**Background**

We sell drive components to machine builders and repair shops through an online catalogue. Customers ask for a 1 kW AC servo motor with an absolute encoder for feed axes that start and stop all day. Most returns in this class are motors that do not fit the machine or have a failed encoder. It is a mid-priced product: dependability comes before the last saving. We expect to sell 10,000 a year.

**Goals**

- 3.2 N m continuously at 3000 rpm in air of 40 °C, and 8 N m peak.
- Rotor inertia of 2 kg cm² or less.
- Shaft angle known to 22 bits a turn. Turns are still counted with the supply off, drawing at most 20 µA from the amplifier's battery.
- 20,000 hours of bearing life at 3000 rpm with 686 N across the shaft tip. The shaft also takes 196 N of thrust.
- A failed encoder can be exchanged while the motor stays bolted to the machine.

**Constraints**

- Mounting: IEC flange FF115, 100 mm square, pilot 95 h7 by 3 mm, four 9 mm holes on a 115 mm circle for M8 bolts put in from behind.
- Shaft end: 24 h6, 40 mm usable, tip 45 mm ahead of the mounting face, keyway 8 wide, 4 deep and 25 long, M8 end thread.
- At most 160 mm behind the mounting face and 110 mm from the axis to the top of the power connector. Otherwise nothing outside the flange square except the encoder connector.
- At most 4.5 kg.
- Supply: 200 V class servo amplifier, 6.5 A continuous, 18 A peak. Its power cable has a MIL-DTL-5015 plug, shell size 22, insert 22-23; its encoder cable has a ten-contact push-pull plug.
- IP65 apart from the shaft passage, which must keep out splashed gear oil.
- The machine holds its own load when power is off.

The designer's answer:

**What the shaft load asks for**

The ratings agree with each other: 3.2 N m × 314 rad/s is 1.0 kW. The hard load is the 686 N at the tip. With the front bearing's middle 16 mm behind the mounting face and the rear one's at 100, the front bearing carries 686 × 145/84 = 1184 N and the rear one 686 × 61/84 = 498 N.

A 30 × 55 × 13 bearing, rated at about 13.8 kN, would last (13.8/1.184)³ million turns, under 9,000 hours. So the front takes a 6206, 30 × 62 × 16, at 19.5 kN: about 25,000 hours. The rear 6203 lasts longer still. A wave washer pushes the rear bearing forward with 90 N, which adds to an outward pull on the shaft. With the full thrust outward as well, I still get about 22,000 hours at the front.

The shaft bends most severely where the 24 mm end meets its shoulder: 686 N × 39.4 mm over a section modulus of 1357 mm³ is 20 MPa. Even a notch factor of 4 leaves 80, against C45's 250 or so in rotating bending, so the given diameter is no problem.

The front bearing fixes the shaft lengthwise. Its inner ring lies between a collar and a snap ring, its outer ring between a shoulder and a steel keeper plate. The rear bearing slides, because the aluminium housing grows more than the shaft.

**A slim rotor in a short housing**

The flange leaves room for a core 86 mm in diameter. I choose a rotor of 42 mm and a core 45 mm long. Rated torque then asks for a shear stress in the gap of 3.2/(2π × 0.021² × 0.045) = 26 kPa, which sintered NdFeB magnets can give. A 50 mm rotor would need only 32 mm of length, but the inertia of its magnet section rises with the square of the diameter, from about 0.95 to 1.35 kg cm². With the rest of the shaft and the bearing rings that makes 2.1, over the limit. Mine comes to about 1.7.

For the winding I compare coils that span several slots with one coil on each tooth. Spanning coils would stand out some 20 mm at each end. That adds about 26 mm and breaks the 160 mm limit. So I use twelve teeth and ten poles. Each tooth is a separate stack of 0.5 mm laminations, wound by itself with free room round it, then closed into a ring. Two moulded half bobbins insulate each tooth.

A coil has 33 turns of 1.0 mm wire, about 4 m. Four in series make a phase: 16 m × 0.0172/0.785 = 0.35 Ω cold. At 6.5 A the hot copper loses about 60 W. I estimate 110 W for the whole motor and just under 2 W/K, which puts the frame at 96 °C and the winding at 116 °C. The motor's 0.07 m² gives still air only about 0.8 W/K; the machine must take the rest. The wire's class F enamel allows 155 °C. With warm magnets I expect 3.4 N m at 6.5 A and 8.7 N m at 18 A.

The magnets sit on ten flats milled on the shaft itself, under a glass-fibre band 0.25 mm thick. At 3000 rpm each 13 g magnet pulls outward with only about 24 N. The running gap is 0.6 mm.

**Housing between four bolts**

The mounting bolts run along the corners, and their 13 mm heads must pass. A round tube of 98 mm would clear them, but over the 90 mm front spigot its wall is 4 mm, too thin for an M4 thread. A cross-shaped section puts metal where the bracket screws go and leaves 1.2 mm beside each head. The section is constant, so I extrude it in 6063-T6 and bore it. Shallow grooves run along it.

The frame is shrunk over the core with at least 0.1 mm of grip. Aluminium outgrows steel by about 0.001 mm per kelvin on 86 mm, so the grip lasts to about 120 °C. Retaining compound and a 3 mm pin back it up.

The front bracket carries flange, seal and bearing. In steel it would weigh about 1.15 kg against 0.4 kg in aluminium, and the motor would pass 4.5 kg. Its 10 mm flange is thick for a sound die casting, so it is forged in 6061-T6 and turned. The rear bracket, connector box, encoder housing and encoder cover have thinner walls and are die cast in A380. A steel liner in the rear bracket gives the sliding bearing a hard seat.

Brackets and frame are centred by spigots, clocked by dowels and held by four M4 screws at each end. The rear bearing's 498 N, 80 mm behind the front joint, makes 40 N m. Sideways, over 57 mm of screw pitch and two screws, that is about 350 N a screw.

**Reading the angle past a bearing that slides**

The simplest encoder is a disc on the motor shaft. But the rear bearing needs 0.01 to 0.04 mm of play to slide. A shift of 0.02 mm at a reading radius of 17 mm is 0.0012 rad, nearly 800 steps of a 22-bit turn. So the encoder is a unit with its own two preloaded bearings, driven through an Oldham coupling that lets the shafts sit slightly out of line. Spring fingers in the coupling's slider press on the lugs with 5 N at 8.4 mm radius, 84 mN m for a pair. An unloaded rotor at peak torque accelerates at 8/0.00017 = 47,000 rad/s². The encoder's moving parts, about 10⁻⁶ kg m², then need some 47 mN m, so the fingers hold while each keeps 2.8 N. How far warm PPSU creeps must be worked out.

The glass disc has 1024 lines, or 10 bits, and interpolation adds 12. A magnet in the spindle and a counter that draws 10 µA keep the turns. The chips that interpolate and count belong on the encoder board and are not modelled.

**Leads, seals and the order of work**

Three 0.8 mm² leads are soldered to a ring-shaped board behind the coils. They pass through an opening in the frame into the box and make a loop there, so the receptacle can be lifted with its leads on. Earth has its own screw in the frame. The machine holds its load, so there is no brake.

A spring-loaded lip seal with a dust lip closes the shaft passage. Its 30 mm track runs at 4.7 m/s, a speed nitrile takes. O-rings close the spigots. Flat 1 mm gaskets, squeezed to 0.8 mm, close the box and both receptacles.

The core drops into the hot frame from the front, and the leads are drawn out. Then the rear bracket goes on. The balanced rotor, with front bracket and keeper already fitted, slides in. Seal, box, power receptacle, encoder and cover follow. To exchange an encoder one takes out four cover screws, levers the cover off by its two tabs, pulls out one plug and undoes three M3 screws. Their heads lie outside the edge of the board. The new unit must then be taught the rotor angle.

**Check against the brief**

- Torque, continuous and peak: not shown. The estimates pass by only 6 and 9%, so magnetic field and mounting plate must be calculated before release; temperature and torque to be tested.
- Inertia: met by calculation, 1.7 kg cm² against 2.
- 22 bits and turn count: not shown until the chips for them are chosen. Accuracy depends on how well the disc is centred and is to be tested. Battery current: 10 µA of 20 on paper, to be tested.
- Bearing life and thrust: fatigue life met, 22,000 hours in the worst combination against 20,000. Near 96 °C ordinary grease is likely to last less, so a high-temperature one must be specified and its life tested.
- Encoder exchange on the machine: met, if 45 mm is free behind the cover.
- Encoder heat: to be worked out, as its plug allows only 85 °C.
- Flange and both plugs: met. Shaft end: open until the buyer agrees, as the last 0.6 mm before the shaft's shoulder is a cone, so a hub needs a chamfer to use the full 40 mm.
- Length 145.5 mm of 160 and height 96 mm of 110: met. The rest stays inside the square, with the encoder connector 58 mm above the axis.
- Mass: met at 3.9 kg; weighing may show about 0.2 kg more, which still passes.
- IP65 and oil at the shaft: to be tested.
- Supply: voltage met at rated load, 129 V of 200. The speed that 200 V still allows at 18 A must be worked out.
- Price: not costed.

At 96 °C the frame is too hot to touch, so a yellow hot-surface sign, a triangle 22 mm wide, is glued to each side of it. A sign alone doesn't keep a hand off, and the flange square leaves only 1 mm beside the frame, too little for a guard on the motor. So our mounting instructions must demand, wherever someone can reach the motor, a fixed guard on the machine that lets air through. The temperature test must be run with such a guard in place, as it may cost some continuous torque.

Some weak spots stay open. At 96 °C the nitrile seals are near their usual 100 °C, and the rubbing lip passes it, so they must be FKM. The front bearing's seat loses its 0.02 mm grip when warm, so the keeper's clamping must stop the ring creeping; at 0.1 friction on two faces its 9 kN hold 1.8 kN, against 1184 N. The tips of the keeper screws end about 2 mm from the coils; the usual 3 mm needs 2 mm washers, not 1. The winding has no temperature sensor, so overload protection rests with the amplifier; the buyer must confirm its trip. The front bracket's screws lie under the mounting face, so a front bearing can only be changed with the motor off the machine.

design.py (build123d, millimetres) builds the pieces and their assembly, and ends with product, the parts list, where each made piece names the folder of its shop programs. Its other words: bodies: what moves as one, the first standing still; joins: how the copies of a body hold; joints: a tree, each at 0 in the pose drawn; flexible: thin and springy; cables: drawn only; order: each copy with the way it comes from, and how far; show: about six seconds of the product at work; stands: false if it is held, hung or bolted down; mounted: what a wall, door or bench holds; part_of: the larger machine; in_place: wound, tied or threaded where it sits; carries: the load of its use; yearly: how many are made in a year; spec: the ratings, loads, sizes and flows of such a product; drives: what moves each axis; tools: tool points with their payload; tolerances: datums, sizes and fits that matter, by piece. Part 1 of 2:

FILE: design.py
"""AC servo motor: 1 kW, 3000 rpm, 3.2 N m, 100 mm flange, keyed shaft, oil seal, 22-bit absolute encoder.

Coaxial pieces have Z along the shaft, toward the rear, and Y up. A station (_AT) is a distance behind the
mounting face. A turned profile is a list of (diameter, z); an outline is a list of (x, y, corner radius).
"""

import math

from build123d import *
from build123d.topology import topo_explore_connected_faces


# Mounting face: IEC 60072 flange FF115
FLANGE, FLANGE_T, CORNER_D, CORNER_R, FLANGE_EDGE = 100, 10, 135, 4, 0.4
MOUNT_PCD, MOUNT_HOLE, HOLE_EDGE = 115, 9, 0.2
PILOT_D, PILOT_H, RIM_D, RIM_EDGE, FACE_AT = 95, 3, 89.5, 0.4, -2
AXIS_HEIGHT = FLANGE / 2

# Shaft end: 24 h6, keyway for an 8 x 7 key to ISO 773, M8 end thread
TIP_AT, SHAFT_D, TIP_CHAMFER, SHOULDER_AT = -45, 24, 0.8, -5
KEY_W, KEY_DEPTH, KEY_L, KEY_FROM_TIP = 8, 4, 25, 5
END_THREAD, END_THREAD_DEPTH, END_DRILL_DEPTH, END_SINK = 8, 20, 24, 9.4

# Stations of the housing
FRAME_AT, COVER_AT = 20, 107.5
REAR_AT, END_AT = 102, 145.5
FRAME_L = REAR_AT - FRAME_AT

# Section of the frame: a cross that leaves room for the mounting bolts
TOP_W, SIDE_H, NOTCH_R, RIB_R = 66, 62, 9, 2
SIDE_W = 98
TOP_GROOVES, GROOVE_W, GROOVE_DEPTH = (23.4, 27.8), 2.3, 2
SIDE_GROOVES = (16.6, 21, 25.4)

# Screws: pitch, tap drill and clearance hole by thread size
PITCH = {3: 0.5, 4: 0.7, 8: 1.25}
TAP_DRILL = {3: 2.5, 4: 3.3, 5: 4.2, 8: 6.8}
CLEARANCE = {3: 3.4, 4: 4.5, 5: 5.3}
BRACKET_SCREWS = [(x, y) for y in (44.5, -44.5) for x in (28.5, -28.5)]
BRACKET_CBORE, BRACKET_CBORE_AT = 9, 5
KEEPER_SCREW, KEEPER_PCD, KEEPER_ANGLES, KEEPER_CBORE, KEEPER_CBORE_AT = 5, 70, (90, 210, 330), 15, 5
FRAME_TAP, FRAME_DRILL = 12, 14
SEAL_D, SEAL_W = 46, 7

# Dowels, ISO 2338: pressed into a reamed hole of one piece, they clock the next
DOWEL_D, DOWEL_L, DOWEL_EDGE, DOWEL_IN = 3, 10, 0.3, 7
DOWEL_DRILL, DOWEL_REAM, DOWEL_HOLE = 2.8, 2.98, 3.2
BRACKET_DOWEL, KEEPER_DOWEL = (43, 26.5), (0, -37)

# Allowances
STOCK, DRAFT, FORGE_STOCK, FORGE_DRAFT = 0.5, 2, 1, 3  # on die castings and on the forging
LEAD, SPIGOT_PLAY, COVER_PLAY = 0.5, 0.01, 0.06  # lead-in chamfer; off the brackets' spigots; off the cover's
BEARING_GRIP, SEAT_GRIP, SEAT_PLAY = 0.01, 0.02, 0.01  # on the journals; in the front seat; in the rear one
BONDED_PLAY, SEAL_PRESS = 0.02, 0.25  # round bonded bearings; on the oil seal's rubber case
CORD, GLAND_W, GLAND_DEPTH = 1.5, 2, 1.15  # O-rings, squeezed 22%
GASKET_T, GASKET_GAP = 1, 0.8

# Bearings (bore, outside, width) and what locates them
FRONT_BEARING, FRONT_BEARING_AT = (30, 62, 16), 8  # 1180 N at the allowed shaft load: 25,000 hours at 3000 rpm
REAR_BEARING, REAR_BEARING_AT = (17, 40, 12), 94
SMALL_BEARING, SPACER, SPACER_EDGE = (6, 13, 5), (11, 12.9, 3), 0.1
KEEPER_AT = FRONT_BEARING_AT + FRONT_BEARING[2]
KEEPER_T, KEEPER_BORE, KEEPER_D, KEEPER_NIP = 4, 55, 83.2, 0.35  # the ring stands proud of its seat by the nip
CIRCLIP_T, CIRCLIP_GROOVE_D, CIRCLIP_GROOVE_W = 1.5, 28.6, 1.6  # DIN 471
LINER_D, LINER_L, LINER_PRESS, LINER_STOCK, WAVE_GAP = 44, 13.5, 0.08, 0.2, 1.5  # the liner is pressed in with stock in its bore

# Front bracket behind the face
FRONT_SPIGOT_D, FRONT_SPIGOT_L, FRONT_SPIGOT_BORE, FRONT_GLAND_AT = 90, 5.5, 83.5, 21.8

# Stator: 12 segments of one tooth each, star connected; with hot magnets it gives 3.4 N m at 6.5 A and 8.7 N m at 18 A
TEETH, STATOR_D, STATOR_BORE, SHRINK_FIT = 12, 86, 43.2, 0.1  # the least grip; it lasts to 122 C, and the frame runs at 96 C
STACK_AT, STACK_L, LAMINATION_T = 36, 45, 0.5
STACK_END, SLOT_TURN = STACK_AT + STACK_L, 180 / TEETH
LAMINATIONS = round(STACK_L / LAMINATION_T)
TOOTH_W, TOOTH_TIP, TOOTH_FROM, YOKE_FROM, SLOT_OPENING = 6.5, 0.9, 23.1, 38, 2.2
TONGUE_AT, TONGUE_R = 41.2, 0.8  # tongue and groove between segments
TOOTH_ANGLES = [105 + k * 360 / TEETH for k in range(TEETH)]
PIN_AT, PIN_X, PIN_TIP, PIN_FLOOR, PIN_NOTCH = 55, -11.1, 39.8, 39.7, 3.1  # a dowel keys the core to the frame, behind the first tooth

# Winding
INSULATOR_WALL, INSULATOR_PLAY, INSULATOR_DRAFT, GUIDE_T = 0.8, 0.05, 0.5, 0.9
BRIDGE_H, BRIDGE_R, LAP, LEDGE_TO = 1.8, 1.2, 2, 40.3  # the halves lap by twice LAP over each end of the tooth
INNER_GUIDE_H, OUTER_GUIDE_H = 4.5, 7
SEPARATOR, SEPARATOR_FROM = (15, 54, 0.25), 24
WIRE_D, WIRE_PITCH, LAYER_PITCH = 1, 1.08, 1.04
LAYERS = (range(0, 12), range(11, -1, -1), range(0, 9))  # places from the yoke inward: 33 turns
BOARD_T, TAIL_PROUD = 1.6, 0.8
RING_AT, RING_D, RING_BORE, TAIL_HOLE = STACK_END + OUTER_GUIDE_H, 81, 44, 1.2
PHASE_PADS, PHASE_HOLE = [(x, 31) for x in (-4, 0, 4)], 1.4  # the leads of U, V and W are soldered in, as the board runs as hot as the winding

# Rotor: 10 poles; crowned magnets on the flats of the hub keep the cogging under 2% of the rated torque
POLES, HUB_D, HUB_FLATS, BOND = 10, 35.4, 33.6, 0.05
MAGNET_D, MAGNET_W, CROWN_R, BAND_T, ROTOR_D = 41.5, 10.8, 15, 0.25, 42
FRONT_RING_BORE, REAR_RING_BORE, BALANCE_W, BALANCE_EDGE = 36, 33, 3, 0.3
COLLAR_D, NECK_D = 37, 22
TAIL_AT = REAR_BEARING_AT + REAR_BEARING[2] + 0.5

# Rear bracket, from its seat on the frame
REAR_T = COVER_AT - REAR_AT
REAR_SPIGOT_D, REAR_SPIGOT_L, REAR_GLAND_Z = 84, 4.5, -3.2
REAR_BOSS_D, REAR_FLOOR_Z, REAR_HOLE, RIB_W = 51, 3, 32, 3
COVER_SPIGOT_D, COVER_SPIGOT_L, COVER_GLAND_Z = 76, 5, 7
LINER_Z = REAR_BEARING_AT - REAR_AT

# Oldham coupling; in each notch of the slider a finger presses the lug against the other flank with 5 N, so it has no backlash
COUPLING_D, COUPLING_T, COUPLING_BOSS_D, COUPLING_BOSS_H = 18, 4, 8.2, 0.5
TAIL_FLAT, LUG_W, LUG_H, LUG_FROM, LUG_LEAD = 2.45, 3, 3, 5, 0.4
SLIDER_D, SLIDER_T, SLIDER_HOLE, SLIDER_FLOAT, SLIDER_TURN = 20, 3, 3, 0.5, 45
NOTCH_FROM, FINGER_T, FINGER_GAP, FINGER_SLIT, BUMP_AT, BUMP_R, FINGER_BENT = 4.2, 1.1, 0.2, 1, 8.4, 0.7, 0.15
SLIDER_AT = TAIL_AT + COUPLING_T + SLIDER_FLOAT
SPINDLE_BEARING_AT = SLIDER_AT + SLIDER_T + SLIDER_FLOAT + COUPLING_T

# Encoder, from the foot of its housing
ENCODER_AT, ENCODER_D, ENCODER_PLAY, ENCODER_FOOT, ENCODER_ROOM = 110, 70, 0.02, 3, 24
ENCODER_SCREW_PCD, ENCODER_SCREW_ANGLES = 63, (0, 115, 245)  # uneven, so that it fits one way
DECK_Z, TUBE_D, LIP_T, LIP_D = SPINDLE_BEARING_AT - ENCODER_AT, 19, 1, 11
BEARING_PITCH = SMALL_BEARING[2] + SPACER[2]
LIP_Z = DECK_Z + BEARING_PITCH + SMALL_BEARING[2]
POST_PCD, POST_ANGLES, POST_D, POST_H, POST_TAP, POST_DRILL = 48, (60, 180, 300), 6.4, 26.4, 7.2, 8.2
DOWEL_ANGLES, BOARD_DOWEL_HOLE, BOARD_SLOT = (240, 120), 3.05, 3.6  # two more posts locate the board, by a hole and a slot
DISC_AT, DISC_D, DISC_BORE, DISC_T, DISC_PLAY = 134, 39, 10, 1, 0.2  # the play is room to centre the disc by its tracks
SPINDLE_FLANGE_D, SPINDLE_FLANGE_T, SPINDLE_COLLAR_D, TURN_MAGNET = 16, 1, 8, (6, 2)
SPINDLE_FLAT_L = COUPLING_T + 1  # the flat runs on under the first bearing, so that the hub bears on the inner ring alone
HUB_RECESS_D, HUB_RECESS_Z = COUPLING_D + 2, DECK_Z + 0.5  # room for the hub as it takes up the bearings' play
READ_AT, TOWER_D, TOWER_H, EMITTER_SUNK, LEAD_SLOT, LEAD_SLOT_DEPTH = (0, -17), 8.4, 18.5, 2.5, 4, 4.3
TOWER_CORE, TOWER_CORE_H = 4.2, 12.5
EMITTER_D, EMITTER_RIM, EMITTER_H, EMITTER_LEGS = 4.7, 5.4, 6.2, (1, 4.5)  # TO-46; its legs run down, then outward
ENCODER_BOARD_AT, ENCODER_BOARD_D, BOARD_FLAT, BOARD_HOLE = ENCODER_AT + POST_H, 56, 19, 3.2
HEADER_AT, HEADER_PITCH, HEADER_WAYS = (16, 0), 1.25, 6
EMITTER_PADS, EMITTER_HOLE = [(x, -24.5) for x in (-1.27, 1.27)], 0.8

# Encoder cover and its receptacle
COVER_D, COVER_L, COVER_WALL, COVER_EDGE, COVER_DRAFT = 80, END_AT - COVER_AT, 2.4, 1.2, 1.5
COVER_SCREW_PCD, COVER_SCREW_ANGLES, EAR_W, EAR_T = 91, (30, 150, 210, 330), 8, 3
TAB_R, TAB_W, TAB_H, PRY_GAP = 44, 10, 4.5, 1.5  # two tabs to lever it off its O-ring
PAD_Y, PAD_W, SIGNAL_Z = 41.5, 28, 20.5
SIGNAL_FLANGE, SIGNAL_FLANGE_T, SIGNAL_SCREWS, SIGNAL_HOLE = 27, 2.2, 17, 14

# Connector box, from the middle of its foot (its Y runs to the rear)
BOX_AT, BOX_W, BOX_H, BOX_DRAFT, BOX_R, BOX_EDGE = 70, 43.6, 22.7, 2.8, 1.8, 1.4
BASE_W, BASE_T, BASE_FRONT = 45, 2.2, 26
BASE_REAR, BOX_ROOM, COLUMN_R, BOX_GASKET_W, REBATE_W = 30.5, 37, 3, 3, 3.5
BOX_SCREWS, BOX_TAP, BOX_DRILL = [(x, y) for y in (9.5, -9.5) for x in (13.5, -13.5)], 6, 6.8
LEAD_WINDOW, EARTH_WINDOW = (17, 34), (33, 9.4)
OPENING_W, OPENING_FROM, OPENING_TO, OPENING_R = 20, 79, 97, 3.5
EARTH_X, EARTH_TAP, EARTH_DRILL, LUG_T = -11, 5.6, 6.7, 0.8

# Power receptacle: MIL-DTL-5015 shell size 22, thread 1-3/8-18 UNEF, insert 22-23
POWER_FLANGE, POWER_FLANGE_T, POWER_SCREWS, POWER_H = 41.3, 2.6, 31.75, 21.7
POWER_THREAD_D, POWER_THREAD_PITCH, POWER_ROOT_D, POWER_NOSE_D, POWER_NOSE_H = 34.9, 25.4 / 18, 33.3, 32.6, 3
POWER_BARREL_D, POWER_BARREL_L, CONTACT_PCD, CUP_L, COLUMN_TAP, COLUMN_DRILL = 30, 6, 19, 5, 7.5, 8.5
RECEPTACLE_WASHER, KEEPER_WASHER = (3.2, 7, 2), (5.3, 12, 1)
SIGNAL_WASHER = (3.6, 7.5, 1)
LABEL, LABEL_AT = (44, 24, 0.2), 46
SIGN, SIGN_AT = (25, 21.6, 0.2), 84  # one on each side of the frame, behind the label

UP, DOWN = (Align.CENTER, Align.CENTER, Align.MIN), (Align.CENTER, Align.CENTER, Align.MAX)


def polar(radius, angle):
    return radius * math.cos(math.radians(angle)), radius * math.sin(math.radians(angle))


def turned_by(point, angle):
    (c, s), (x, y) = polar(1, angle), point[:2]
    return (x * c - y * s, x * s + y * c, *point[2:])


def on_circle(diameter, angles):
    return [polar(diameter / 2, angle) for angle in angles]


def on_square(side):
    return [(x * side / 2, y * side / 2) for y in (1, -1) for x in (1, -1)]


def lean(height, angle=DRAFT):
    """How far a drafted wall moves over its height."""
    return height * math.tan(math.radians(angle))


def section(profile):
    """The half section of a turned profile, to revolve about Z."""
    with BuildSketch(Plane.XZ) as half:
        with BuildLine():
            Polyline([(d / 2, z) for d, z in profile], close=True)
        make_face()
    return half.sketch


def outline(corners, z=0):
    """A polygon with its corners rounded, lying at height z."""
    with BuildSketch(Plane.XY.offset(z)) as shape:
        with BuildLine():
            Polyline([corner[:2] for corner in corners], close=True)
        make_face()
        for radius in sorted({r for _, _, r in corners if r}):
            spots = [(x, y) for x, y, r in corners if r == radius]
            fillet([v for v in shape.vertices() if any(math.dist((v.X, v.Y), spot) < 1e-4 for spot in spots)], radius)
    return shape.sketch


def four_ways(quarter):
    """A whole outline from its first quadrant, listed anticlockwise."""
    half = quarter + [(-x, y, r) for x, y, r in reversed(quarter)]
    return half + [(-x, -y, r) for x, y, r in half]


def inside_corners(edges):
    return edges.filter_by(lambda edge: len(topo_explore_connected_faces(edge)) == 2 and edge.is_interior)


def level(shape, z):
    """The edges of a shape that lie at height z."""
    return shape.edges().filter_by_position(Axis.Z, z - 0.01, z + 0.01)


def tapped_hole(size, thread, drilled):
    """A blind tapped hole down from z = 0, ending in the point of a 140 degree drill."""
    core = TAP_DRILL[size]
    with BuildPart() as hole:
        revolve(section([(0, 0), (size, 0), (size, -thread), (core, -thread), (core, -drilled), (0, -drilled - lean(core / 2, 20))]), Axis.Z)
    return hole.part


def reamed_hole():
    """A dowel's blind hole down from z = 0; the dowel stops where the reamer ended."""
    drilled = DOWEL_IN + 1
    with BuildPart() as hole:
        revolve(section([(0, 0), (DOWEL_REAM, 0), (DOWEL_REAM, -DOWEL_IN), (DOWEL_DRILL, -DOWEL_IN), (DOWEL_DRILL, -drilled), (0, -drilled - lean(DOWEL_DRILL / 2, 20))]), Axis.Z)
    return hole.part


def gland(diameter, z):
    """The O-ring groove in a spigot, from z on."""
    root = diameter - 2 * GLAND_DEPTH
    return [(diameter + 2, z), (root, z), (root, z + GLAND_W), (diameter + 2, z + GLAND_W)]


def cross(grooved):
    """The outline that frame and brackets share."""
    groove = lambda at: [(at - GROOVE_W / 2, 0, 0.5), (at, GROOVE_DEPTH, 0.6), (at + GROOVE_W / 2, 0, 0.5)] if grooved else []
    side = [(SIDE_W / 2 - depth, y, r) for at in SIDE_GROOVES for y, depth, r in groove(at)]
    top = [(x, FLANGE / 2 - depth, r) for at in TOP_GROOVES for x, depth, r in groove(at)]
    notch = [(SIDE_W / 2, SIDE_H / 2, RIB_R), (TOP_W / 2, SIDE_H / 2, NOTCH_R), (TOP_W / 2, FLANGE / 2, RIB_R)]
    return four_ways(side + notch + top[::-1])


# ---------------------------------------------------------------- housing

def flange_outline(z):
    with BuildSketch(Plane.XY.offset(z)) as flange:
        Rectangle(FLANGE, FLANGE)
        Circle(CORNER_D / 2, mode=Mode.INTERSECT)
        fillet([v for v in flange.vertices()], CORNER_R)
    return flange.sketch


SEAL_END_AT = FACE_AT + SEAL_W
FRONT_SPIGOT_END = FRAME_AT + FRONT_SPIGOT_L
FRONT_SPIGOT = FRONT_SPIGOT_D - SPIGOT_PLAY
FRONT_SEAT_D, FRONT_HUB_END = FRONT_BEARING[1] - SEAT_GRIP, KEEPER_AT - KEEPER_NIP
DOWEL_ROOM = DOWEL_L - DOWEL_IN + 1
FACE_PROFILE = [(RIM_D + 2 * RIM_EDGE, -PILOT_H), (PILOT_D - 2 * LEAD, -PILOT_H), (PILOT_D, LEAD - PILOT_H), (PILOT_D, 0), (CORNER_D + 2, 0)]
SEAL_PROFILE = [FACE_PROFILE[0], (RIM_D, RIM_EDGE - PILOT_H), (RIM_D, FACE_AT), (SEAL_D + 0.6, FACE_AT), (SEAL_D, FACE_AT + 0.5), (SEAL_D, SEAL_END_AT), (SEAL_D - 3, SEAL_END_AT)]
FRONT_SPIGOT_PROFILE = [(FRONT_SPIGOT_BORE - 1, FRONT_SPIGOT_END), (FRONT_SPIGOT - 2 * LEAD, FRONT_SPIGOT_END), (FRONT_SPIGOT, FRONT_SPIGOT_END - LEAD),
                        (FRONT_SPIGOT, FRAME_AT), (FLANGE + 22, FRAME_AT)]
FRONT_SEAT_PROFILE = [(FRONT_SPIGOT_BORE, FRONT_SPIGOT_END), (FRONT_SPIGOT_BORE, FRONT_HUB_END), (FRONT_SEAT_D + 2 * LEAD, FRONT_HUB_END), (FRONT_SEAT_D, FRONT_HUB_END - LEAD),
                      (FRONT_SEAT_D, FRONT_BEARING_AT), (KEEPER_BORE, FRONT_BEARING_AT), (KEEPER_BORE, FRONT_BEARING_AT - 0.5), (SEAL_D - 3, FRONT_BEARING_AT - 0.5), (SEAL_D - 3, SEAL_END_AT)]


def forged_front_bracket():
    """The forging, with stock on every face that is turned."""
    hub_end, ring_end, front = FRONT_HUB_END + FORGE_STOCK, FRONT_SPIGOT_END + FORGE_STOCK, -PILOT_H - FORGE_STOCK
    ring_bore, seat, seal = FRONT_SPIGOT_BORE - 2 * FORGE_STOCK, FRONT_SEAT_D - 2 * FORGE_STOCK, SEAL_D - 3 - 2 * FORGE_STOCK
    with BuildPart() as forging:
        extrude(flange_outline(-FORGE_STOCK), FLANGE_T + FORGE_STOCK, dir=(0, 0, 1), taper=FORGE_DRAFT)
        extrude(outline(cross(False), -FORGE_STOCK), FRAME_AT + 2 * FORGE_STOCK, dir=(0, 0, 1), taper=FORGE_DRAFT)
        revolve(section([(0, front), (PILOT_D + 2, front), (PILOT_D + 2.6, -FORGE_STOCK), (0, -FORGE_STOCK)]), Axis.Z)
        revolve(section([(0, FRAME_AT), (FRONT_SPIGOT_D + 2.8, FRAME_AT), (FRONT_SPIGOT_D + 2, ring_end), (ring_bore, ring_end), (ring_bore - 0.8, hub_end), (0, hub_end)]), Axis.Z)
        # the bore, sunk from both sides and pierced
        revolve(section([(0, front), (seal + 1.6, front), (seal, SEAL_END_AT), (seal + 0.7, FRONT_BEARING_AT + FORGE_STOCK), (seat - 2.2, FRONT_BEARING_AT + FORGE_STOCK), (seat, hub_end), (0, hub_end)]),
                Axis.Z, mode=Mode.SUBTRACT)
        fillet(inside_corners(level(forging, FRONT_BEARING_AT + FORGE_STOCK)), 2.2)
    return forging.part


def make_front_bracket():
    ahead, behind = -PILOT_H - 2, FRONT_SPIGOT_END + 2
    with BuildPart() as bracket:
        add(forged_front_bracket())
        # turned from the front: mounting face, pilot, sunk face and seal bore
        revolve(section([(0, ahead), (0, SEAL_END_AT), *SEAL_PROFILE[:0:-1], *FACE_PROFILE, (CORNER_D + 2, ahead)]), Axis.Z, mode=Mode.SUBTRACT)
        # turned from the rear: spigot, O-ring groove and bearing seat
        revolve(section([(0, behind), (0, SEAL_END_AT), *FRONT_SEAT_PROFILE[::-1], *FRONT_SPIGOT_PROFILE[1:], (FLANGE + 22, behind)]), Axis.Z, mode=Mode.SUBTRACT)
        revolve(section(gland(FRONT_SPIGOT, FRONT_GLAND_AT)), Axis.Z, mode=Mode.SUBTRACT)
        chamfer(bracket.faces().filter_by(Plane.XY).sort_by_distance((FLANGE / 2 - 4, FLANGE / 2 - 4, 0))[0].outer_wire().edges(), FLANGE_EDGE)
        with Locations(Plane.XY.reverse()):
            with PolarLocations(MOUNT_PCD / 2, 4, 45):
                CounterSinkHole(MOUNT_HOLE / 2, MOUNT_HOLE / 2 + HOLE_EDGE, FLANGE_T + 1, 90)
            with Locations(BRACKET_SCREWS):
                CounterSinkHole(BRACKET_CBORE / 2, BRACKET_CBORE / 2 + HOLE_EDGE, BRACKET_CBORE_AT, 90)
                Hole(CLEARANCE[4] / 2, FRAME_AT + 1)
        with Locations([Pos(*at, FACE_AT) * Rot(180, 0, 0) for at in on_circle(KEEPER_PCD, KEEPER_ANGLES)]):
            CounterSinkHole(KEEPER_CBORE / 2, KEEPER_CBORE / 2 + HOLE_EDGE, KEEPER_CBORE_AT - FACE_AT, 90)
            Hole(CLEARANCE[KEEPER_SCREW] / 2, KEEPER_AT - FACE_AT)
        # for the dowels of keeper and frame
        with Locations((*KEEPER_DOWEL, FRONT_HUB_END)):
            add(reamed_hole(), mode=Mode.SUBTRACT)
        with Locations((*BRACKET_DOWEL, FRAME_AT)):
            Hole(DOWEL_HOLE / 2, DOWEL_ROOM)
    return bracket.part


STATOR_SEAT_D, STACK_Z, STOP_Z = STATOR_D - SHRINK_FIT, STACK_AT - FRAME_AT, STACK_END - FRAME_AT
FRAME_PROFILE = [(FRONT_SPIGOT_D + 1, 0), (FRONT_SPIGOT_D, 1), (FRONT_SPIGOT_D, STACK_Z - 3), (STATOR_SEAT_D + 1, STACK_Z - 1.5), (STATOR_SEAT_D, STACK_Z - 0.5),
                 (STATOR_SEAT_D, STOP_Z), (REAR_SPIGOT_D, STOP_Z), (REAR_SPIGOT_D, FRAME_L - 0.8), (REAR_SPIGOT_D + 0.9, FRAME_L)]
RELIEF_D, RELIEF_W = STATOR_D + 0.8, 1.5
PIN_HOLE_AT = (-PIN_X, PIN_AT - BOX_AT)
FRAME_TOP = Plane((0, FLANGE / 2, BOX_AT - FRAME_AT), x_dir=(-1, 0, 0), z_dir=(0, 1, 0))  # where the box stands


def make_frame():
    with BuildPart() as frame:
        extrude(outline(cross(True)), FRAME_L, dir=(0, 0, 1))
        # both spigot seats and the stator's seat with its shoulder
        revolve(section([(0, 0), *FRAME_PROFILE, (0, FRAME_L)]), Axis.Z, mode=Mode.SUBTRACT)
        with Locations((0, 0, STOP_Z)):
            Cylinder(RELIEF_D / 2, RELIEF_W, align=DOWN, mode=Mode.SUBTRACT)
        with Locations(Plane.XY.reverse(), Plane.XY.offset(FRAME_L)), Locations(BRACKET_SCREWS):
            add(tapped_hole(4, FRAME_TAP, FRAME_DRILL), mode=Mode.SUBTRACT)
        with Locations(Pos(*BRACKET_DOWEL) * Rot(180, 0, 0), Pos(*BRACKET_DOWEL, FRAME_L)):
            add(reamed_hole(), mode=Mode.SUBTRACT)
        # under the box: the opening for the leads, four box screws, the earth screw and the stator pin
        with BuildSketch(FRAME_TOP):
            with Locations((0, (OPENING_FROM + OPENING_TO) / 2 - BOX_AT)):
                RectangleRounded(OPENING_W, OPENING_TO - OPENING_FROM, OPENING_R)
        extrude(amount=-12, mode=Mode.SUBTRACT)
        with Locations(FRAME_TOP):
            with Locations(BOX_SCREWS):
                add(tapped_hole(3, BOX_TAP, BOX_DRILL), mode=Mode.SUBTRACT)
            with Locations((EARTH_X, 0)):
                add(tapped_hole(4, EARTH_TAP, EARTH_DRILL), mode=Mode.SUBTRACT)
            with Locations(PIN_HOLE_AT):
                Hole(DOWEL_REAM / 2, DOWEL_L + 1)
    return frame.part


REAR_SPIGOT, COVER_SPIGOT = REAR_SPIGOT_D - SPIGOT_PLAY, COVER_SPIGOT_D - COVER_PLAY
LINER_END_Z, REGISTER_Z, COVER_SPIGOT_END = LINER_Z + LINER_L, ENCODER_AT - REAR_AT, REAR_T + COVER_SPIGOT_L
REAR_SPIGOT_PROFILE = [(REAR_SPIGOT_D - 9, -REAR_SPIGOT_L), (REAR_SPIGOT - 2 * LEAD, -REAR_SPIGOT_L), (REAR_SPIGOT, LEAD - REAR_SPIGOT_L), (REAR_SPIGOT, 0), (FLANGE + 22, 0)]
LINER_SEAT_PROFILE = [(REAR_BOSS_D + 2, LINER_Z), (LINER_D + 2 * LEAD, LINER_Z), (LINER_D, LINER_Z + LEAD), (LINER_D, LINER_END_Z), (REAR_HOLE, LINER_END_Z), (REAR_HOLE, REGISTER_Z + 1)]
COVER_SPIGOT_PROFILE = [(ENCODER_D - 2, COVER_SPIGOT_END), (COVER_SPIGOT - 2 * LEAD, COVER_SPIGOT_END), (COVER_SPIGOT, COVER_SPIGOT_END - LEAD), (COVER_SPIGOT, REAR_T), (FLANGE + 22, REAR_T)]
REGISTER_PROFILE = [(ENCODER_D + 2 * LEAD, COVER_SPIGOT_END), (ENCODER_D, COVER_SPIGOT_END - LEAD), (ENCODER_D, REGISTER_Z), (REAR_HOLE - 2, REGISTER_Z)]


def cast_rear_bracket():
    # The die casting: a plate that closes the frame's grooves, with a spigot on each side and a ribbed bearing boss
    ring_end, boss_end, back = -REAR_SPIGOT_L - STOCK, LINER_Z - STOCK, COVER_SPIGOT_END + STOCK
    with BuildPart() as casting:
        extrude(outline(cross(False), -STOCK), REAR_T + 2 * STOCK, dir=(0, 0, 1))
        draft(casting.faces().filter_by(Plane.XY, reverse=True), Plane.XY.offset(-STOCK), COVER_DRAFT)
        revolve(section([(0, ring_end), (REAR_SPIGOT_D + 1, ring_end), (REAR_SPIGOT_D + 1.4, 0), (0, 0)]), Axis.Z)
        revolve(section([(0, REAR_T), (COVER_SPIGOT_D + 1.4, REAR_T), (COVER_SPIGOT_D + 1, back), (ENCODER_D - 1, back), (ENCODER_D - 1.3, REGISTER_Z + STOCK), (0, REGISTER_Z + STOCK)]), Axis.Z)
        revolve(section([(0, ring_end), (REAR_SPIGOT_D - 7, ring_end), (REAR_SPIGOT_D - 7.7, 1), (REAR_SPIGOT_D - 12, REAR_FLOOR_Z), (0, REAR_FLOOR_Z)]), Axis.Z, mode=Mode.SUBTRACT)
        revolve(section([(0, boss_end), (REAR_BOSS_D, boss_end), (REAR_BOSS_D + 1, REAR_FLOOR_Z - 1), (REAR_BOSS_D + 3, REAR_FLOOR_Z), (0, REAR_FLOOR_Z)]), Axis.Z)
        with BuildSketch(Plane.XY.offset(REAR_FLOOR_Z)):
            with PolarLocations((REAR_BOSS_D + REAR_SPIGOT_D - 7) / 4, 6, 30):
                Rectangle(15, RIB_W)
        extrude(amount=-6, taper=3)
        revolve(section([(0, boss_end), (LINER_D - 1, boss_end), (LINER_D - 1.8, LINER_END_Z - STOCK), (REAR_HOLE - 1, LINER_END_Z - STOCK),
                         (REAR_HOLE - 1.4, REGISTER_Z + STOCK), (0, REGISTER_Z + STOCK)]), Axis.Z, mode=Mode.SUBTRACT)
        fillet(inside_corners(casting.edges().filter_by(lambda edge: math.hypot(*tuple(edge @ 0.5)[:2]) < REAR_SPIGOT_D / 2 + 2)), 0.8)
    return casting.part


def make_rear_bracket():
    ahead, behind = LINER_Z - 1, COVER_SPIGOT_END + 1
    with BuildPart() as bracket:
        add(cast_rear_bracket())
        revolve(section([(REAR_SPIGOT_PROFILE[0][0], ahead), *REAR_SPIGOT_PROFILE, (FLANGE + 22, ahead)]), Axis.Z, mode=Mode.SUBTRACT)
        revolve(section([(0, ahead), (REAR_BOSS_D + 2, ahead), *LINER_SEAT_PROFILE, (0, REGISTER_Z + 1)]), Axis.Z, mode=Mode.SUBTRACT)
        revolve(section([(0, behind), (0, REGISTER_Z), *REGISTER_PROFILE[-2::-1], *COVER_SPIGOT_PROFILE[1:], (FLANGE + 22, behind)]), Axis.Z, mode=Mode.SUBTRACT)
        revolve(section(gland(REAR_SPIGOT, REAR_GLAND_Z)), Axis.Z, mode=Mode.SUBTRACT)
        revolve(section(gland(COVER_SPIGOT, COVER_GLAND_Z)), Axis.Z, mode=Mode.SUBTRACT)
        with Locations(BRACKET_SCREWS):
            Cylinder(CLEARANCE[4] / 2, REAR_T, align=UP, mode=Mode.SUBTRACT)
        with Locations(BRACKET_DOWEL):
            Cylinder(DOWEL_HOLE / 2, REAR_T, align=UP, mode=Mode.SUBTRACT)
        with Locations(on_circle(COVER_SCREW_PCD, COVER_SCREW_ANGLES)):  # M3
            Cylinder(3 / 2, REAR_T, align=UP, mode=Mode.SUBTRACT)
        with Locations(on_circle(ENCODER_SCREW_PCD, ENCODER_SCREW_ANGLES)):  # M3
            Cylinder(3 / 2, REGISTER_Z, align=UP, mode=Mode.SUBTRACT)
    return bracket.part


LINER_OD, LINER_ID = LINER_D + LINER_PRESS, REAR_BEARING[1] + SEAT_PLAY


def make_bearing_liner():
    # Steel seat in which the rear bearing slides; knurled and pressed in, not cast in
    # Its bore is sized last: it is bored after pressing, true to the bracket's spigot
    with BuildPart() as liner:
        revolve(section([(LINER_ID, 0), (LINER_OD, 0), (LINER_OD, LINER_L), (LINER_ID, LINER_L)]), Axis.Z)
        chamfer(liner.edges().filter_by(GeomType.CIRCLE), LEAD)
    return liner.part


def make_keeper_plate():
    # Clamps the front bearing's outer ring; the bore of the bracket's spigot centres it
    with BuildPart() as plate:
        Cylinder(KEEPER_D / 2, KEEPER_T, align=UP)
        Hole(KEEPER_BORE / 2)
        with Locations(on_circle(KEEPER_PCD, KEEPER_ANGLES)):  # M5
            Hole(KEEPER_SCREW / 2)
        with Locations(KEEPER_DOWEL):
            Hole(DOWEL_HOLE / 2)
    return plate.part


def make_dowel():
    with BuildPart() as pin:
        Cylinder(DOWEL_D / 2, DOWEL_L, align=UP)
        chamfer(pin.edges().filter_by(GeomType.CIRCLE), DOWEL_EDGE)
    return pin.part


def make_rating_label():
    with BuildPart() as label:
        with BuildSketch():
            RectangleRounded(*LABEL[:2], 2)
        extrude(amount=LABEL[2])
    return label.part


def make_hot_sign():
    # Hot-surface warning: a yellow triangle, point up, with its symbol printed on
    width, height, thickness = SIGN
    with BuildPart() as sign:
        extrude(outline([(-width / 2, -height / 2, 2), (width / 2, -height / 2, 2), (0, height / 2, 2)]), thickness, dir=(0, 0, 1))
    return sign.part


# ---------------------------------------------------------------- stator

def slot():
    """One winding slot, about the X axis; it runs out into the bore."""
    neck = [(STATOR_BORE / 2 - 1.5, -SLOT_OPENING / 2, 0), (STATOR_BORE / 2 + TOOTH_TIP, -SLOT_OPENING / 2, 0.3)]
    flank = neck + [turned_by((TOOTH_FROM, TOOTH_W / 2, 0.3), -SLOT_TURN), turned_by((YOKE_FROM, TOOTH_W / 2, 0.25), -SLOT_TURN)]
    return flank + [(YOKE_FROM / polar(1, SLOT_TURN)[0], 0, 0)] + [(x, -y, r) for x, y, r in reversed(flank)]


NOTCH = [turned_by((PIN_X + side * PIN_NOTCH / 2, y, r), -TOOTH_ANGLES[0])
         for side, y, r in ((-1, STATOR_D / 2 + 1, 0), (-1, PIN_FLOOR, 0.3), (1, PIN_FLOOR, 0.3), (1, STATOR_D / 2 + 1, 0))]


def make_stator_lamination():
    # One tooth, along X, with its share of the yoke
    with BuildPart() as lamination:
        with BuildSketch():
            Circle(STATOR_D / 2)
            Circle(STATOR_BORE / 2, mode=Mode.SUBTRACT)
            Polygon((0, 0), polar(STATOR_D, -SLOT_TURN), polar(STATOR_D, SLOT_TURN), align=None, mode=Mode.INTERSECT)
            with Locations([Rot(0, 0, side * SLOT_TURN) for side in (1, -1)]):
                add(outline(slot()), mode=Mode.SUBTRACT)
            with Locations(polar(TONGUE_AT, SLOT_TURN)):
                Circle(TONGUE_R)
            with Locations(polar(TONGUE_AT, -SLOT_TURN)):
                Circle(TONGUE_R, mode=Mode.SUBTRACT)
            add(outline(NOTCH), mode=Mode.SUBTRACT)  # holds the segment in the winder; that of the first tooth takes the stator pin
        extrude(amount=LAMINATION_T)
    return lamination.part


LINING_FROM, LINING_TO = TOOTH_FROM + INSULATOR_PLAY, YOKE_FROM - INSULATOR_PLAY
LINING_W, LINING_L = TOOTH_W / 2 + INSULATOR_PLAY, STACK_L / 2 + INSULATOR_PLAY  # from the middle of the tooth
BOBBIN_W, BOBBIN_L = LINING_W + INSULATOR_WALL, LINING_L + BRIDGE_H
INSULATOR_PARTING = BOBBIN_W - BRIDGE_R


def spans(*areas, z):
    """Rectangles (x0, x1, y0, y1) as one sketch at height z."""
    with BuildSketch(Plane.XY.offset(z)) as shape:
        for x0, x1, y0, y1 in areas:
            with Locations(((x0 + x1) / 2, (y0 + y1) / 2)):
                Rectangle(abs(x1 - x0), abs(y1 - y0))
    return shape.sketch


def make_tooth_insulator():
    # Half a bobbin, for one flank of the tooth: X runs outward, Y along the shaft, z = 0 is the middle of the tooth
    # It lines its slot in one piece; over each end of the tooth it laps the other half, so that the way from wire to iron is 2.5 or more
    inner, outer, across = (LINING_FROM, LINING_FROM + GUIDE_T), (LINING_TO - GUIDE_T, LINING_TO), (LINING_FROM, LINING_TO)
    inner_end, outer_end, lap_at, butt = LINING_L + INNER_GUIDE_H, LINING_L + OUTER_GUIDE_H, LINING_L + BRIDGE_H / 2, LAP + 2 * INSULATOR_PLAY
    ends = [(*x, side * LINING_L, side * y) for side in (1, -1) for x, y in ((across, BOBBIN_L), (inner, inner_end), (outer, outer_end))]
    under_lap, over_lap = [(LINING_FROM, LEDGE_TO, LINING_L, lap_at)], [(*across, -lap_at, -BOBBIN_L), (*inner, -lap_at, -inner_end)]
    with BuildPart() as insulator:
        with BuildSketch(Plane.YZ.offset(LINING_FROM + GUIDE_T / 2)):
            RectangleRounded(2 * BOBBIN_L, 2 * BOBBIN_W, BRIDGE_R)
        extrude(amount=LINING_TO - LINING_FROM - GUIDE_T)
        split(bisect_by=Plane.XY.offset(INSULATOR_PARTING))
        extrude(spans((*inner, -inner_end, inner_end), (*outer, -outer_end, outer_end), z=INSULATOR_PARTING), 2 * TOOTH_W, dir=(0, 0, 1), taper=INSULATOR_DRAFT)
        split(bisect_by=Plane.XY.rotated((0, -SLOT_TURN, 0)).offset(-SEPARATOR[2] / 2 - 0.02), keep=Keep.BOTTOM)
        Box(2 * STATOR_D, 2 * LINING_L, 2 * LINING_W, mode=Mode.SUBTRACT)
        extrude(spans(*ends, z=INSULATOR_PARTING), INSULATOR_PARTING - butt, dir=(0, 0, -1), taper=INSULATOR_DRAFT)
        extrude(spans(*under_lap, *over_lap, z=INSULATOR_PARTING), INSULATOR_PARTING + LAP, dir=(0, 0, -1), taper=INSULATOR_DRAFT)
    return insulator.part


def make_phase_separator():
    # Lies between coils of two phases, held by the flanges of their insulators
    with BuildPart() as separator:
        with BuildSketch():
            RectangleRounded(*SEPARATOR[:2], 0.5)
        extrude(amount=SEPARATOR[2])
    return separator.part


WIRE_OFF = WIRE_D / 2 + INSULATOR_PLAY
FIRST_PLACE = LINING_TO - GUIDE_T - WIRE_OFF
START_TAIL, END_TAIL = (FIRST_PLACE + 1.4 * WIRE_D, 0), (FIRST_PLACE - len(LAYERS[-1]) * WIRE_PITCH, 0)
COIL_TAILS = [[turned_by(tail, angle) for tail in (START_TAIL, END_TAIL)] for angle in TOOTH_ANGLES]


def winding():
    """The corners that the wire runs through, and the radius at each. Each turn starts in the middle of the rear end."""
    tail_z, corners = STACK_L / 2 + OUTER_GUIDE_H + BOARD_T + TAIL_PROUD, []
    for layer, places in enumerate(LAYERS):
        y, z, radius = (size + WIRE_OFF + layer * LAYER_PITCH for size in (BOBBIN_W, BOBBIN_L, BRIDGE_R))
        corners = corners or [(*START_TAIL, tail_z, 0), (*START_TAIL, z, 0.6 * WIRE_D)]
        for place in places:
            x = FIRST_PLACE - place * WIRE_PITCH
            corners += [(x, 0, z, 0.7 * WIRE_D), (x, -y, z, radius), (x, -y, -z, radius), (x, y, -z, radius), (x, y, z, radius)]
    corners += [(*END_TAIL, z, WIRE_D), (*END_TAIL, tail_z, 0)]
    return [corner[:3] for corner in corners], [corner[3] for corner in corners[1:-1]]


def make_coil():
    # Class F enamelled wire in three layers, wound on the single segment; both ends are stripped and stand through the connection board
    points, radii = winding()
    with BuildPart() as coil:
        with BuildLine() as wire:
            FilletPolyline(*points, radius=radii)
        with BuildSketch(Plane(points[0])):
            Circle(WIRE_D / 2)
        sweep(path=wire.wire())
    return coil.part


def make_connection_board():
    # Joins four coils in series for each phase, and the phases in star
    with BuildPart() as board:
        with BuildSketch():
            Circle(RING_D / 2)
            Circle(RING_BORE / 2, mode=Mode.SUBTRACT)
            with Locations([tail for pair in COIL_TAILS for tail in pair]):
                Circle(TAIL_HOLE / 2, mode=Mode.SUBTRACT)
            with Locations(PHASE_PADS):
                Circle(PHASE_HOLE / 2, mode=Mode.SUBTRACT)
        extrude(amount=BOARD_T)
    return board.part


# ---------------------------------------------------------------- rotor

SEAL_TRACK_D, FRONT_JOURNAL_D, REAR_JOURNAL_D = FRONT_BEARING[0] - 0.03, FRONT_BEARING[0] + BEARING_GRIP, REAR_BEARING[0] + BEARING_GRIP
FRONT_RING_SEAT, REAR_RING_SEAT, TAIL_D = FRONT_RING_BORE - 2 * BOND, REAR_RING_BORE - 2 * BOND, SMALL_BEARING[0] - BONDED_PLAY
GROOVE_AT, TAIL_END, RING_SEAT_AT, NECK_AT = FRONT_BEARING_AT - CIRCLIP_GROOVE_W, TAIL_AT + COUPLING_T, STACK_AT - BALANCE_W, STACK_END + BALANCE_W + 0.5
SHAFT_FRONT = [(SHAFT_D - 2 * TIP_CHAMFER, TIP_AT), (SHAFT_D, TIP_AT + TIP_CHAMFER), (SHAFT_D, SHOULDER_AT - 0.6), (SHAFT_D + 1.2, SHOULDER_AT), (SEAL_TRACK_D - 1.4, SHOULDER_AT),
               (SEAL_TRACK_D, SHOULDER_AT + 1), (SEAL_TRACK_D, GROOVE_AT), (FRONT_JOURNAL_D, FRONT_BEARING_AT), (FRONT_JOURNAL_D, KEEPER_AT), (COLLAR_D, KEEPER_AT), (COLLAR_D, RING_SEAT_AT)]
SHAFT_REAR = [(TAIL_D - 0.6, TAIL_END), (TAIL_D, TAIL_END - 0.3), (TAIL_D, TAIL_AT), (REAR_JOURNAL_D - 2 * LEAD, TAIL_AT), (REAR_JOURNAL_D, TAIL_AT - LEAD), (REAR_JOURNAL_D, REAR_BEARING_AT),
              (NECK_D, REAR_BEARING_AT), (NECK_D, NECK_AT + 1), (NECK_D + 2, NECK_AT), (REAR_RING_SEAT - 2 * LEAD, NECK_AT), (REAR_RING_SEAT, NECK_AT - LEAD), (REAR_RING_SEAT, STACK_END),
              (HUB_D, STACK_END), (HUB_D, STACK_AT), (FRONT_RING_SEAT, STACK_AT), (FRONT_RING_SEAT, RING_SEAT_AT), (COLLAR_D, RING_SEAT_AT)]
POLE_ANGLES = [90 + k * 360 / POLES for k in range(POLES)]  # the first is in line with the keyway
CENTRE_D, KEYWAY_AT = 2.5, TIP_AT + KEY_FROM_TIP + KEY_L / 2


def hub_flats():
    with BuildSketch() as flats:
        RegularPolygon(HUB_FLATS / 2, POLES, major_radius=False, rotation=POLE_ANGLES[0] + 180 / POLES)
    return flats.sketch


def make_shaft():
    with BuildPart() as shaft:
        # behind the seal: bearing journals, ring seats, magnet hub and encoder tail
        revolve(section([(0, TIP_AT), *SHAFT_FRONT, *SHAFT_REAR[-2::-1], (CENTRE_D, TAIL_END), (0, TAIL_END - lean(CENTRE_D / 2, 60))]), Axis.Z)
        revolve(section([(HUB_D, GROOVE_AT), (CIRCLIP_GROOVE_D, GROOVE_AT), (CIRCLIP_GROOVE_D, FRONT_BEARING_AT), (HUB_D, FRONT_BEARING_AT)]), Axis.Z, mode=Mode.SUBTRACT)
        with BuildSketch(Plane.XY.offset(STACK_AT)):  # a flat for each magnet
            Circle(COLLAR_D / 2)
            add(hub_flats(), mode=Mode.SUBTRACT)
        extrude(amount=STACK_L, mode=Mode.SUBTRACT)
        with Locations(Plane.XY.offset(TIP_AT).reverse()):
            add(tapped_hole(END_THREAD, END_THREAD_DEPTH, END_DRILL_DEPTH), mode=Mode.SUBTRACT)
            Cone(0, END_SINK / 2, lean(END_SINK / 2, 60), align=DOWN, mode=Mode.SUBTRACT)
        with BuildSketch(Plane((0, SHAFT_D / 2, KEYWAY_AT), x_dir=(0, 0, 1), z_dir=(0, 1, 0))):
            SlotOverall(KEY_L, KEY_W)
        extrude(amount=-KEY_DEPTH, mode=Mode.SUBTRACT)
        with Locations((0, TAIL_FLAT, TAIL_AT)):  # flat for the coupling hub, in line with the keyway
            Box(TAIL_D, TAIL_D, COUPLING_T, align=(Align.CENTER, Align.MIN, Align.MIN), mode=Mode.SUBTRACT)
    return shaft.part


def make_balance_ring(bore):
    # Drilled at its face when the rotor is balanced
    with BuildPart() as ring:
        revolve(section([(bore, 0), (ROTOR_D, 0), (ROTOR_D, BALANCE_W), (bore, BALANCE_W)]), Axis.Z)
        chamfer(ring.edges().filter_by(GeomType.CIRCLE), BALANCE_EDGE)
    return ring.part


def make_front_balance_ring():
    return make_balance_ring(FRONT_RING_BORE)


def make_rear_balance_ring():
    return make_balance_ring(REAR_RING_BORE)


CROWN_AT = MAGNET_D / 2 - CROWN_R


def make_magnet():
    # As wide as its flat, so that the magnets space each other
    with BuildPart() as magnet:
        with BuildSketch():
            with Locations((CROWN_AT, 0)):
                Circle(CROWN_R)
            with Locations((HUB_FLATS / 2 + BOND, 0)):
                Rectangle(CROWN_R, MAGNET_W, align=(Align.MIN, Align.CENTER), mode=Mode.INTERSECT)
        extrude(amount=STACK_L)
    return magnet.part


def make_magnet_band():
    # Wound taut from crown to crown
    with BuildPart() as band:
        with BuildSketch():
            for radius, mode in ((CROWN_R + BAND_T, Mode.ADD), (CROWN_R, Mode.SUBTRACT)):
                with BuildSketch(mode=mode):
                    RegularPolygon(CROWN_AT, POLES, rotation=POLE_ANGLES[0])
                    offset(amount=radius)
        extrude(amount=STACK_L)
    return band.part


def make_ring(bore, outside, width):
    with BuildPart() as ring:
        Cylinder(outside / 2, width, align=UP)
        Hole(bore / 2)
    return ring.part


def race_d(bore, outside):
    return bore + 0.32 * (outside - bore)


def ball_track(bore, outside, width, play=0):
    """The room that the balls sweep."""
    with BuildPart() as track:
        with Locations((0, 0, width / 2)):
            Torus((bore + outside) / 4, 0.14 * (outside - bore) + play)
    return track.part


def make_inner_ring(bore, outside, width):
    with BuildPart() as ring:
        add(make_ring(bore, race_d(bore, outside), width))
        chamfer(ring.edges().filter_by(GeomType.CIRCLE).group_by(SortBy.RADIUS)[0], bore / 60)
        add(ball_track(bore, outside, width, 0.02), mode=Mode.SUBTRACT)
    return ring.part


def make_outer_ring(bore, outside, width):
    # With both shields, which lie a little below the faces; balls and cage are one ring
    inside, land, sunk = race_d(bore, outside) + 0.5, outside - 0.3 * (outside - bore), width / 40
    with BuildPart() as ring:
        revolve(section([(inside, sunk), (land, sunk), (land, 0), (outside, 0), (outside, width), (land, width), (land, width - sunk), (inside, width - sunk)]), Axis.Z)
        chamfer(ring.edges().filter_by(GeomType.CIRCLE).group_by(SortBy.RADIUS)[-1], 0.3)
        add(ball_track(bore, outside, width))
    return ring.part


def make_snap_ring():
    with BuildPart() as ring:
        with BuildSketch():
            with Locations((0, -0.8)):
                Circle(CIRCLIP_GROOVE_D / 2 + 2.7)
            with Locations([(side * 3.4, CIRCLIP_GROOVE_D / 2 + 2) for side in (1, -1)]):
                RectangleRounded(4.4, 5.6, 1.5)
                Circle(1, mode=Mode.SUBTRACT)
            Circle(CIRCLIP_GROOVE_D / 2, mode=Mode.SUBTRACT)
            Rectangle(2.4, CIRCLIP_GROOVE_D, align=(Align.CENTER, Align.MIN), mode=Mode.SUBTRACT)
        extrude(amount=CIRCLIP_T)
    return ring.part


def make_wave_washer(bore=33, outside=39, strip=0.5, waves=3):
    """Presses the rear bearing with 90 N; drawn 0.2 higher than its gap."""
    swing = (WAVE_GAP + 0.2 - strip) / 2
    rim = lambda d: Edge.make_spline([(*polar(d / 2, a), swing * (1 + polar(1, waves * a)[0]) - 0.1) for a in range(0, 360, 10)], periodic=True)
    with BuildPart() as washer:
        add(Solid.extrude(Face.make_surface_from_curves(rim(bore), rim(outside)), (0, 0, strip)))
    return washer.part


def make_oil_seal():
    """Spring side out, with a dust lip toward the bearing; both lips press on the shaft."""
    shaft = FRONT_BEARING[0]
    with BuildPart() as seal:
        revolve(section([(SEAL_D - 0.6, 0), (SEAL_D + SEAL_PRESS, 0.5), (SEAL_D + SEAL_PRESS, SEAL_W - 0.7), (SEAL_D - 0.4, SEAL_W), (shaft - 0.1, SEAL_W), (shaft - 0.1, SEAL_W - 0.4), (shaft + 2, SEAL_W - 2), (shaft - 0.3, 1.4), (shaft + 0.8, 0.4),
                         (shaft + 5, 0.4), (shaft + 5.6, 1), (shaft + 5, 4), (shaft + 6, 5), (SEAL_D - 6, 5), (SEAL_D - 5.4, 0.4), (SEAL_D - 4.8, 0)]), Axis.Z)
        with Locations((0, 0, 2)):
            Torus(shaft / 2 + 2.7, 0.8)
    return seal.part


def make_o_ring(spigot):
    with BuildPart() as ring:
        Torus(spigot / 2 - GLAND_DEPTH + CORD / 2, CORD / 2)
    return ring.part


# ---------------------------------------------------------------- encoder

def hub_bore():
    """A D-shaped hole, with room for retaining compound."""
    with BuildSketch() as bore:
        Circle(TAIL_D / 2 + BOND)
        with Locations((TAIL_FLAT + BOND, 0)):
            Rectangle(TAIL_D, TAIL_D, align=(Align.MIN, Align.CENTER), mode=Mode.SUBTRACT)
    return bore.sketch

def hub_lugs():
    with BuildSketch(Plane.XY.offset(COUPLING_T)) as lugs:
        Rectangle(LUG_W, COUPLING_D + 2)
        Circle(COUPLING_D / 2, mode=Mode.INTERSECT)
        Rectangle(2 * LUG_W, 2 * LUG_FROM, mode=Mode.SUBTRACT)
    return lugs.sketch


def make_coupling_hub():
    with BuildPart() as hub:
        Cone(COUPLING_BOSS_D / 2, COUPLING_BOSS_D / 2 + 0.1, COUPLING_BOSS_H, align=UP)
        with Locations((0, 0, COUPLING_BOSS_H)):
            Cylinder(COUPLING_D / 2, COUPLING_T - COUPLING_BOSS_H, align=UP)
        extrude(hub_lugs(), LUG_H)
        chamfer(level(hub, COUPLING_T + LUG_H).filter_by(Axis.Y), LUG_LEAD)
        extrude(hub_bore(), COUPLING_T, mode=Mode.SUBTRACT)
    return hub.part


def slider_notch():
    """Along X: a rigid flank, a finger with a bump on the other side, and the slit behind it. The bump is drawn into the lug as far as the finger bends."""
    finger = -LUG_W / 2 - FINGER_GAP
    with BuildSketch() as notch:
        with Locations((NOTCH_FROM, LUG_W / 2)):
            RectangleRounded(SLIDER_D / 2, LUG_W + FINGER_GAP, 0.5, align=(Align.MIN, Align.MAX))
        with Locations((NOTCH_FROM, finger - FINGER_T)):
            SlotOverall(SLIDER_D / 2, FINGER_SLIT, align=(Align.MIN, Align.MAX))
        with Locations((BUMP_AT, FINGER_BENT - LUG_W / 2 - BUMP_R)):
            Circle(BUMP_R, mode=Mode.SUBTRACT)
    return notch.sketch


def make_coupling_slider():
    """Each hub's lugs slide in one pair of notches."""
    with BuildPart() as slider:
        with BuildSketch():
            Circle(SLIDER_D / 2)
            Circle(SLIDER_HOLE / 2, mode=Mode.SUBTRACT)
            with PolarLocations(0, 4, SLIDER_TURN):
                add(slider_notch(), mode=Mode.SUBTRACT)
        extrude(amount=SLIDER_T)
    return slider.part


def make_bearing_spacer():
    # Parts the outer rings only, so that a load on the inner rings preloads both bearings
    with BuildPart() as spacer:
        add(make_ring(*SPACER))
        chamfer(spacer.edges().filter_by(GeomType.CIRCLE), SPACER_EDGE)
    return spacer.part


ENCODER_PILOT, SMALL_SEAT_D = ENCODER_D - ENCODER_PLAY, SMALL_BEARING[1] + BONDED_PLAY
FOOT_PROFILE = [(ENCODER_ROOM - 2, 0), (ENCODER_PILOT - 2 * LEAD, 0), (ENCODER_PILOT, LEAD), (ENCODER_PILOT, ENCODER_FOOT + 0.5)]
TUBE_PROFILE = [(HUB_RECESS_D, DECK_Z), (HUB_RECESS_D, HUB_RECESS_Z), (SMALL_SEAT_D + 0.6, HUB_RECESS_Z), (SMALL_SEAT_D, HUB_RECESS_Z + 0.3),
                (SMALL_SEAT_D, LIP_Z), (LIP_D, LIP_Z), (LIP_D, LIP_Z + LIP_T + 0.5)]


def cast_encoder_housing():
    """A foot, a hood over the coupling, the bearing tube, five posts for the board and a tower for the emitter."""
    top, hood = LIP_Z + LIP_T, ENCODER_ROOM + 5
    with BuildPart() as casting:
        revolve(section([(0, -STOCK), (ENCODER_D + 1.3, -STOCK), (ENCODER_D + 1, ENCODER_FOOT), (hood + 2, ENCODER_FOOT), (hood, ENCODER_FOOT + 1), (hood - 0.4, DECK_Z + 1.5),
                         (hood - 2.4, DECK_Z + 2.5), (TUBE_D + 2, DECK_Z + 2.5), (TUBE_D, DECK_Z + 3.5), (TUBE_D - 0.5, top), (0, top)]), Axis.Z)
        with BuildSketch(Plane.XY.offset(ENCODER_FOOT)):
            with Locations(on_circle(POST_PCD, POST_ANGLES + DOWEL_ANGLES)):
                Circle(POST_D / 2 + lean(POST_H - ENCODER_FOOT, 1))
        extrude(amount=POST_H + STOCK - ENCODER_FOOT, taper=1)
        with BuildSketch(Plane.XY.offset(ENCODER_FOOT)):
            with Locations(READ_AT):
                Circle(TOWER_D / 2 + lean(TOWER_H - ENCODER_FOOT, 1.5))
        extrude(amount=TOWER_H - ENCODER_FOOT, taper=1.5)
        revolve(section([(0, -STOCK), (ENCODER_ROOM + 0.8, -STOCK), (ENCODER_ROOM, DECK_Z - 1), (ENCODER_ROOM - 2, DECK_Z), (SMALL_SEAT_D - 0.8, DECK_Z), (SMALL_SEAT_D - 1.6, LIP_Z - STOCK),
                         (LIP_D - 0.8, LIP_Z - STOCK), (LIP_D - 1.1, top), (0, top)]), Axis.Z, mode=Mode.SUBTRACT)
        fillet(inside_corners(casting.edges()), 0.6)
        with Locations((*READ_AT, -STOCK)):  # cores the tower
            Cone(TOWER_CORE / 2, TOWER_CORE / 2 - lean(TOWER_CORE_H), TOWER_CORE_H, align=UP, mode=Mode.SUBTRACT)
    return casting.part


def make_encoder_housing():
    with BuildPart() as housing:
        add(cast_encoder_housing())
        revolve(section([(ENCODER_ROOM - 2, -1), *FOOT_PROFILE, (ENCODER_D + 3, ENCODER_FOOT + 0.5), (ENCODER_D + 3, -1)]), Axis.Z, mode=Mode.SUBTRACT)
        revolve(section([(0, DECK_Z), *TUBE_PROFILE, (0, TUBE_PROFILE[-1][1])]), Axis.Z, mode=Mode.SUBTRACT)
        split(bisect_by=Plane.XY.offset(POST_H), keep=Keep.BOTTOM)
        with Locations(Plane.XY.offset(POST_H)):
            with Locations(on_circle(POST_PCD, POST_ANGLES)):
                add(tapped_hole(3, POST_TAP, POST_DRILL), mode=Mode.SUBTRACT)
            with Locations(on_circle(POST_PCD, DOWEL_ANGLES)):
                add(reamed_hole(), mode=Mode.SUBTRACT)
        with Locations((*READ_AT, TOWER_H)):
            Hole(EMITTER_RIM / 2 + BOND, EMITTER_SUNK)
        with BuildSketch(Plane.XY.offset(TOWER_H)):
            SlotCenterPoint((READ_AT[0], READ_AT[1] - TOWER_D / 2), READ_AT, LEAD_SLOT)
        extrude(amount=-LEAD_SLOT_DEPTH, mode=Mode.SUBTRACT)
        with Locations(on_circle(ENCODER_SCREW_PCD, ENCODER_SCREW_ANGLES)):
            Hole(CLEARANCE[3] / 2)
    return housing.part


COLLAR_Z, DISC_Z, DISC_PILOT = LIP_Z - DECK_Z, DISC_AT - SPINDLE_BEARING_AT, DISC_BORE - DISC_PLAY
SPINDLE_PROFILE = [(TAIL_D - 0.6, -COUPLING_T), (TAIL_D, 0.3 - COUPLING_T), (TAIL_D, COLLAR_Z), (SPINDLE_COLLAR_D, COLLAR_Z),
                   (SPINDLE_COLLAR_D, DISC_Z - SPINDLE_FLANGE_T), (SPINDLE_FLANGE_D, DISC_Z - SPINDLE_FLANGE_T), (SPINDLE_FLANGE_D, DISC_Z)]
DISC_SEAT_PROFILE = [(DISC_PILOT - 0.6, DISC_Z + DISC_T), (DISC_PILOT, DISC_Z + DISC_T - 0.3), (DISC_PILOT, DISC_Z), (SPINDLE_FLANGE_D, DISC_Z)]


def make_encoder_spindle():
    with BuildPart() as spindle:
        revolve(section([(0, -COUPLING_T), *SPINDLE_PROFILE, *DISC_SEAT_PROFILE[-2::-1], (0, DISC_Z + DISC_T)]), Axis.Z)
        with Locations((0, 0, DISC_Z + DISC_T)):
            Hole(TURN_MAGNET[0] / 2 + BOND, TURN_MAGNET[1])
        with Locations((TAIL_FLAT, 0, -COUPLING_T)):
            Box(TAIL_D, TAIL_D, SPINDLE_FLAT_L, align=(Align.MIN, Align.CENTER, Align.MIN), mode=Mode.SUBTRACT)
    return spindle.part
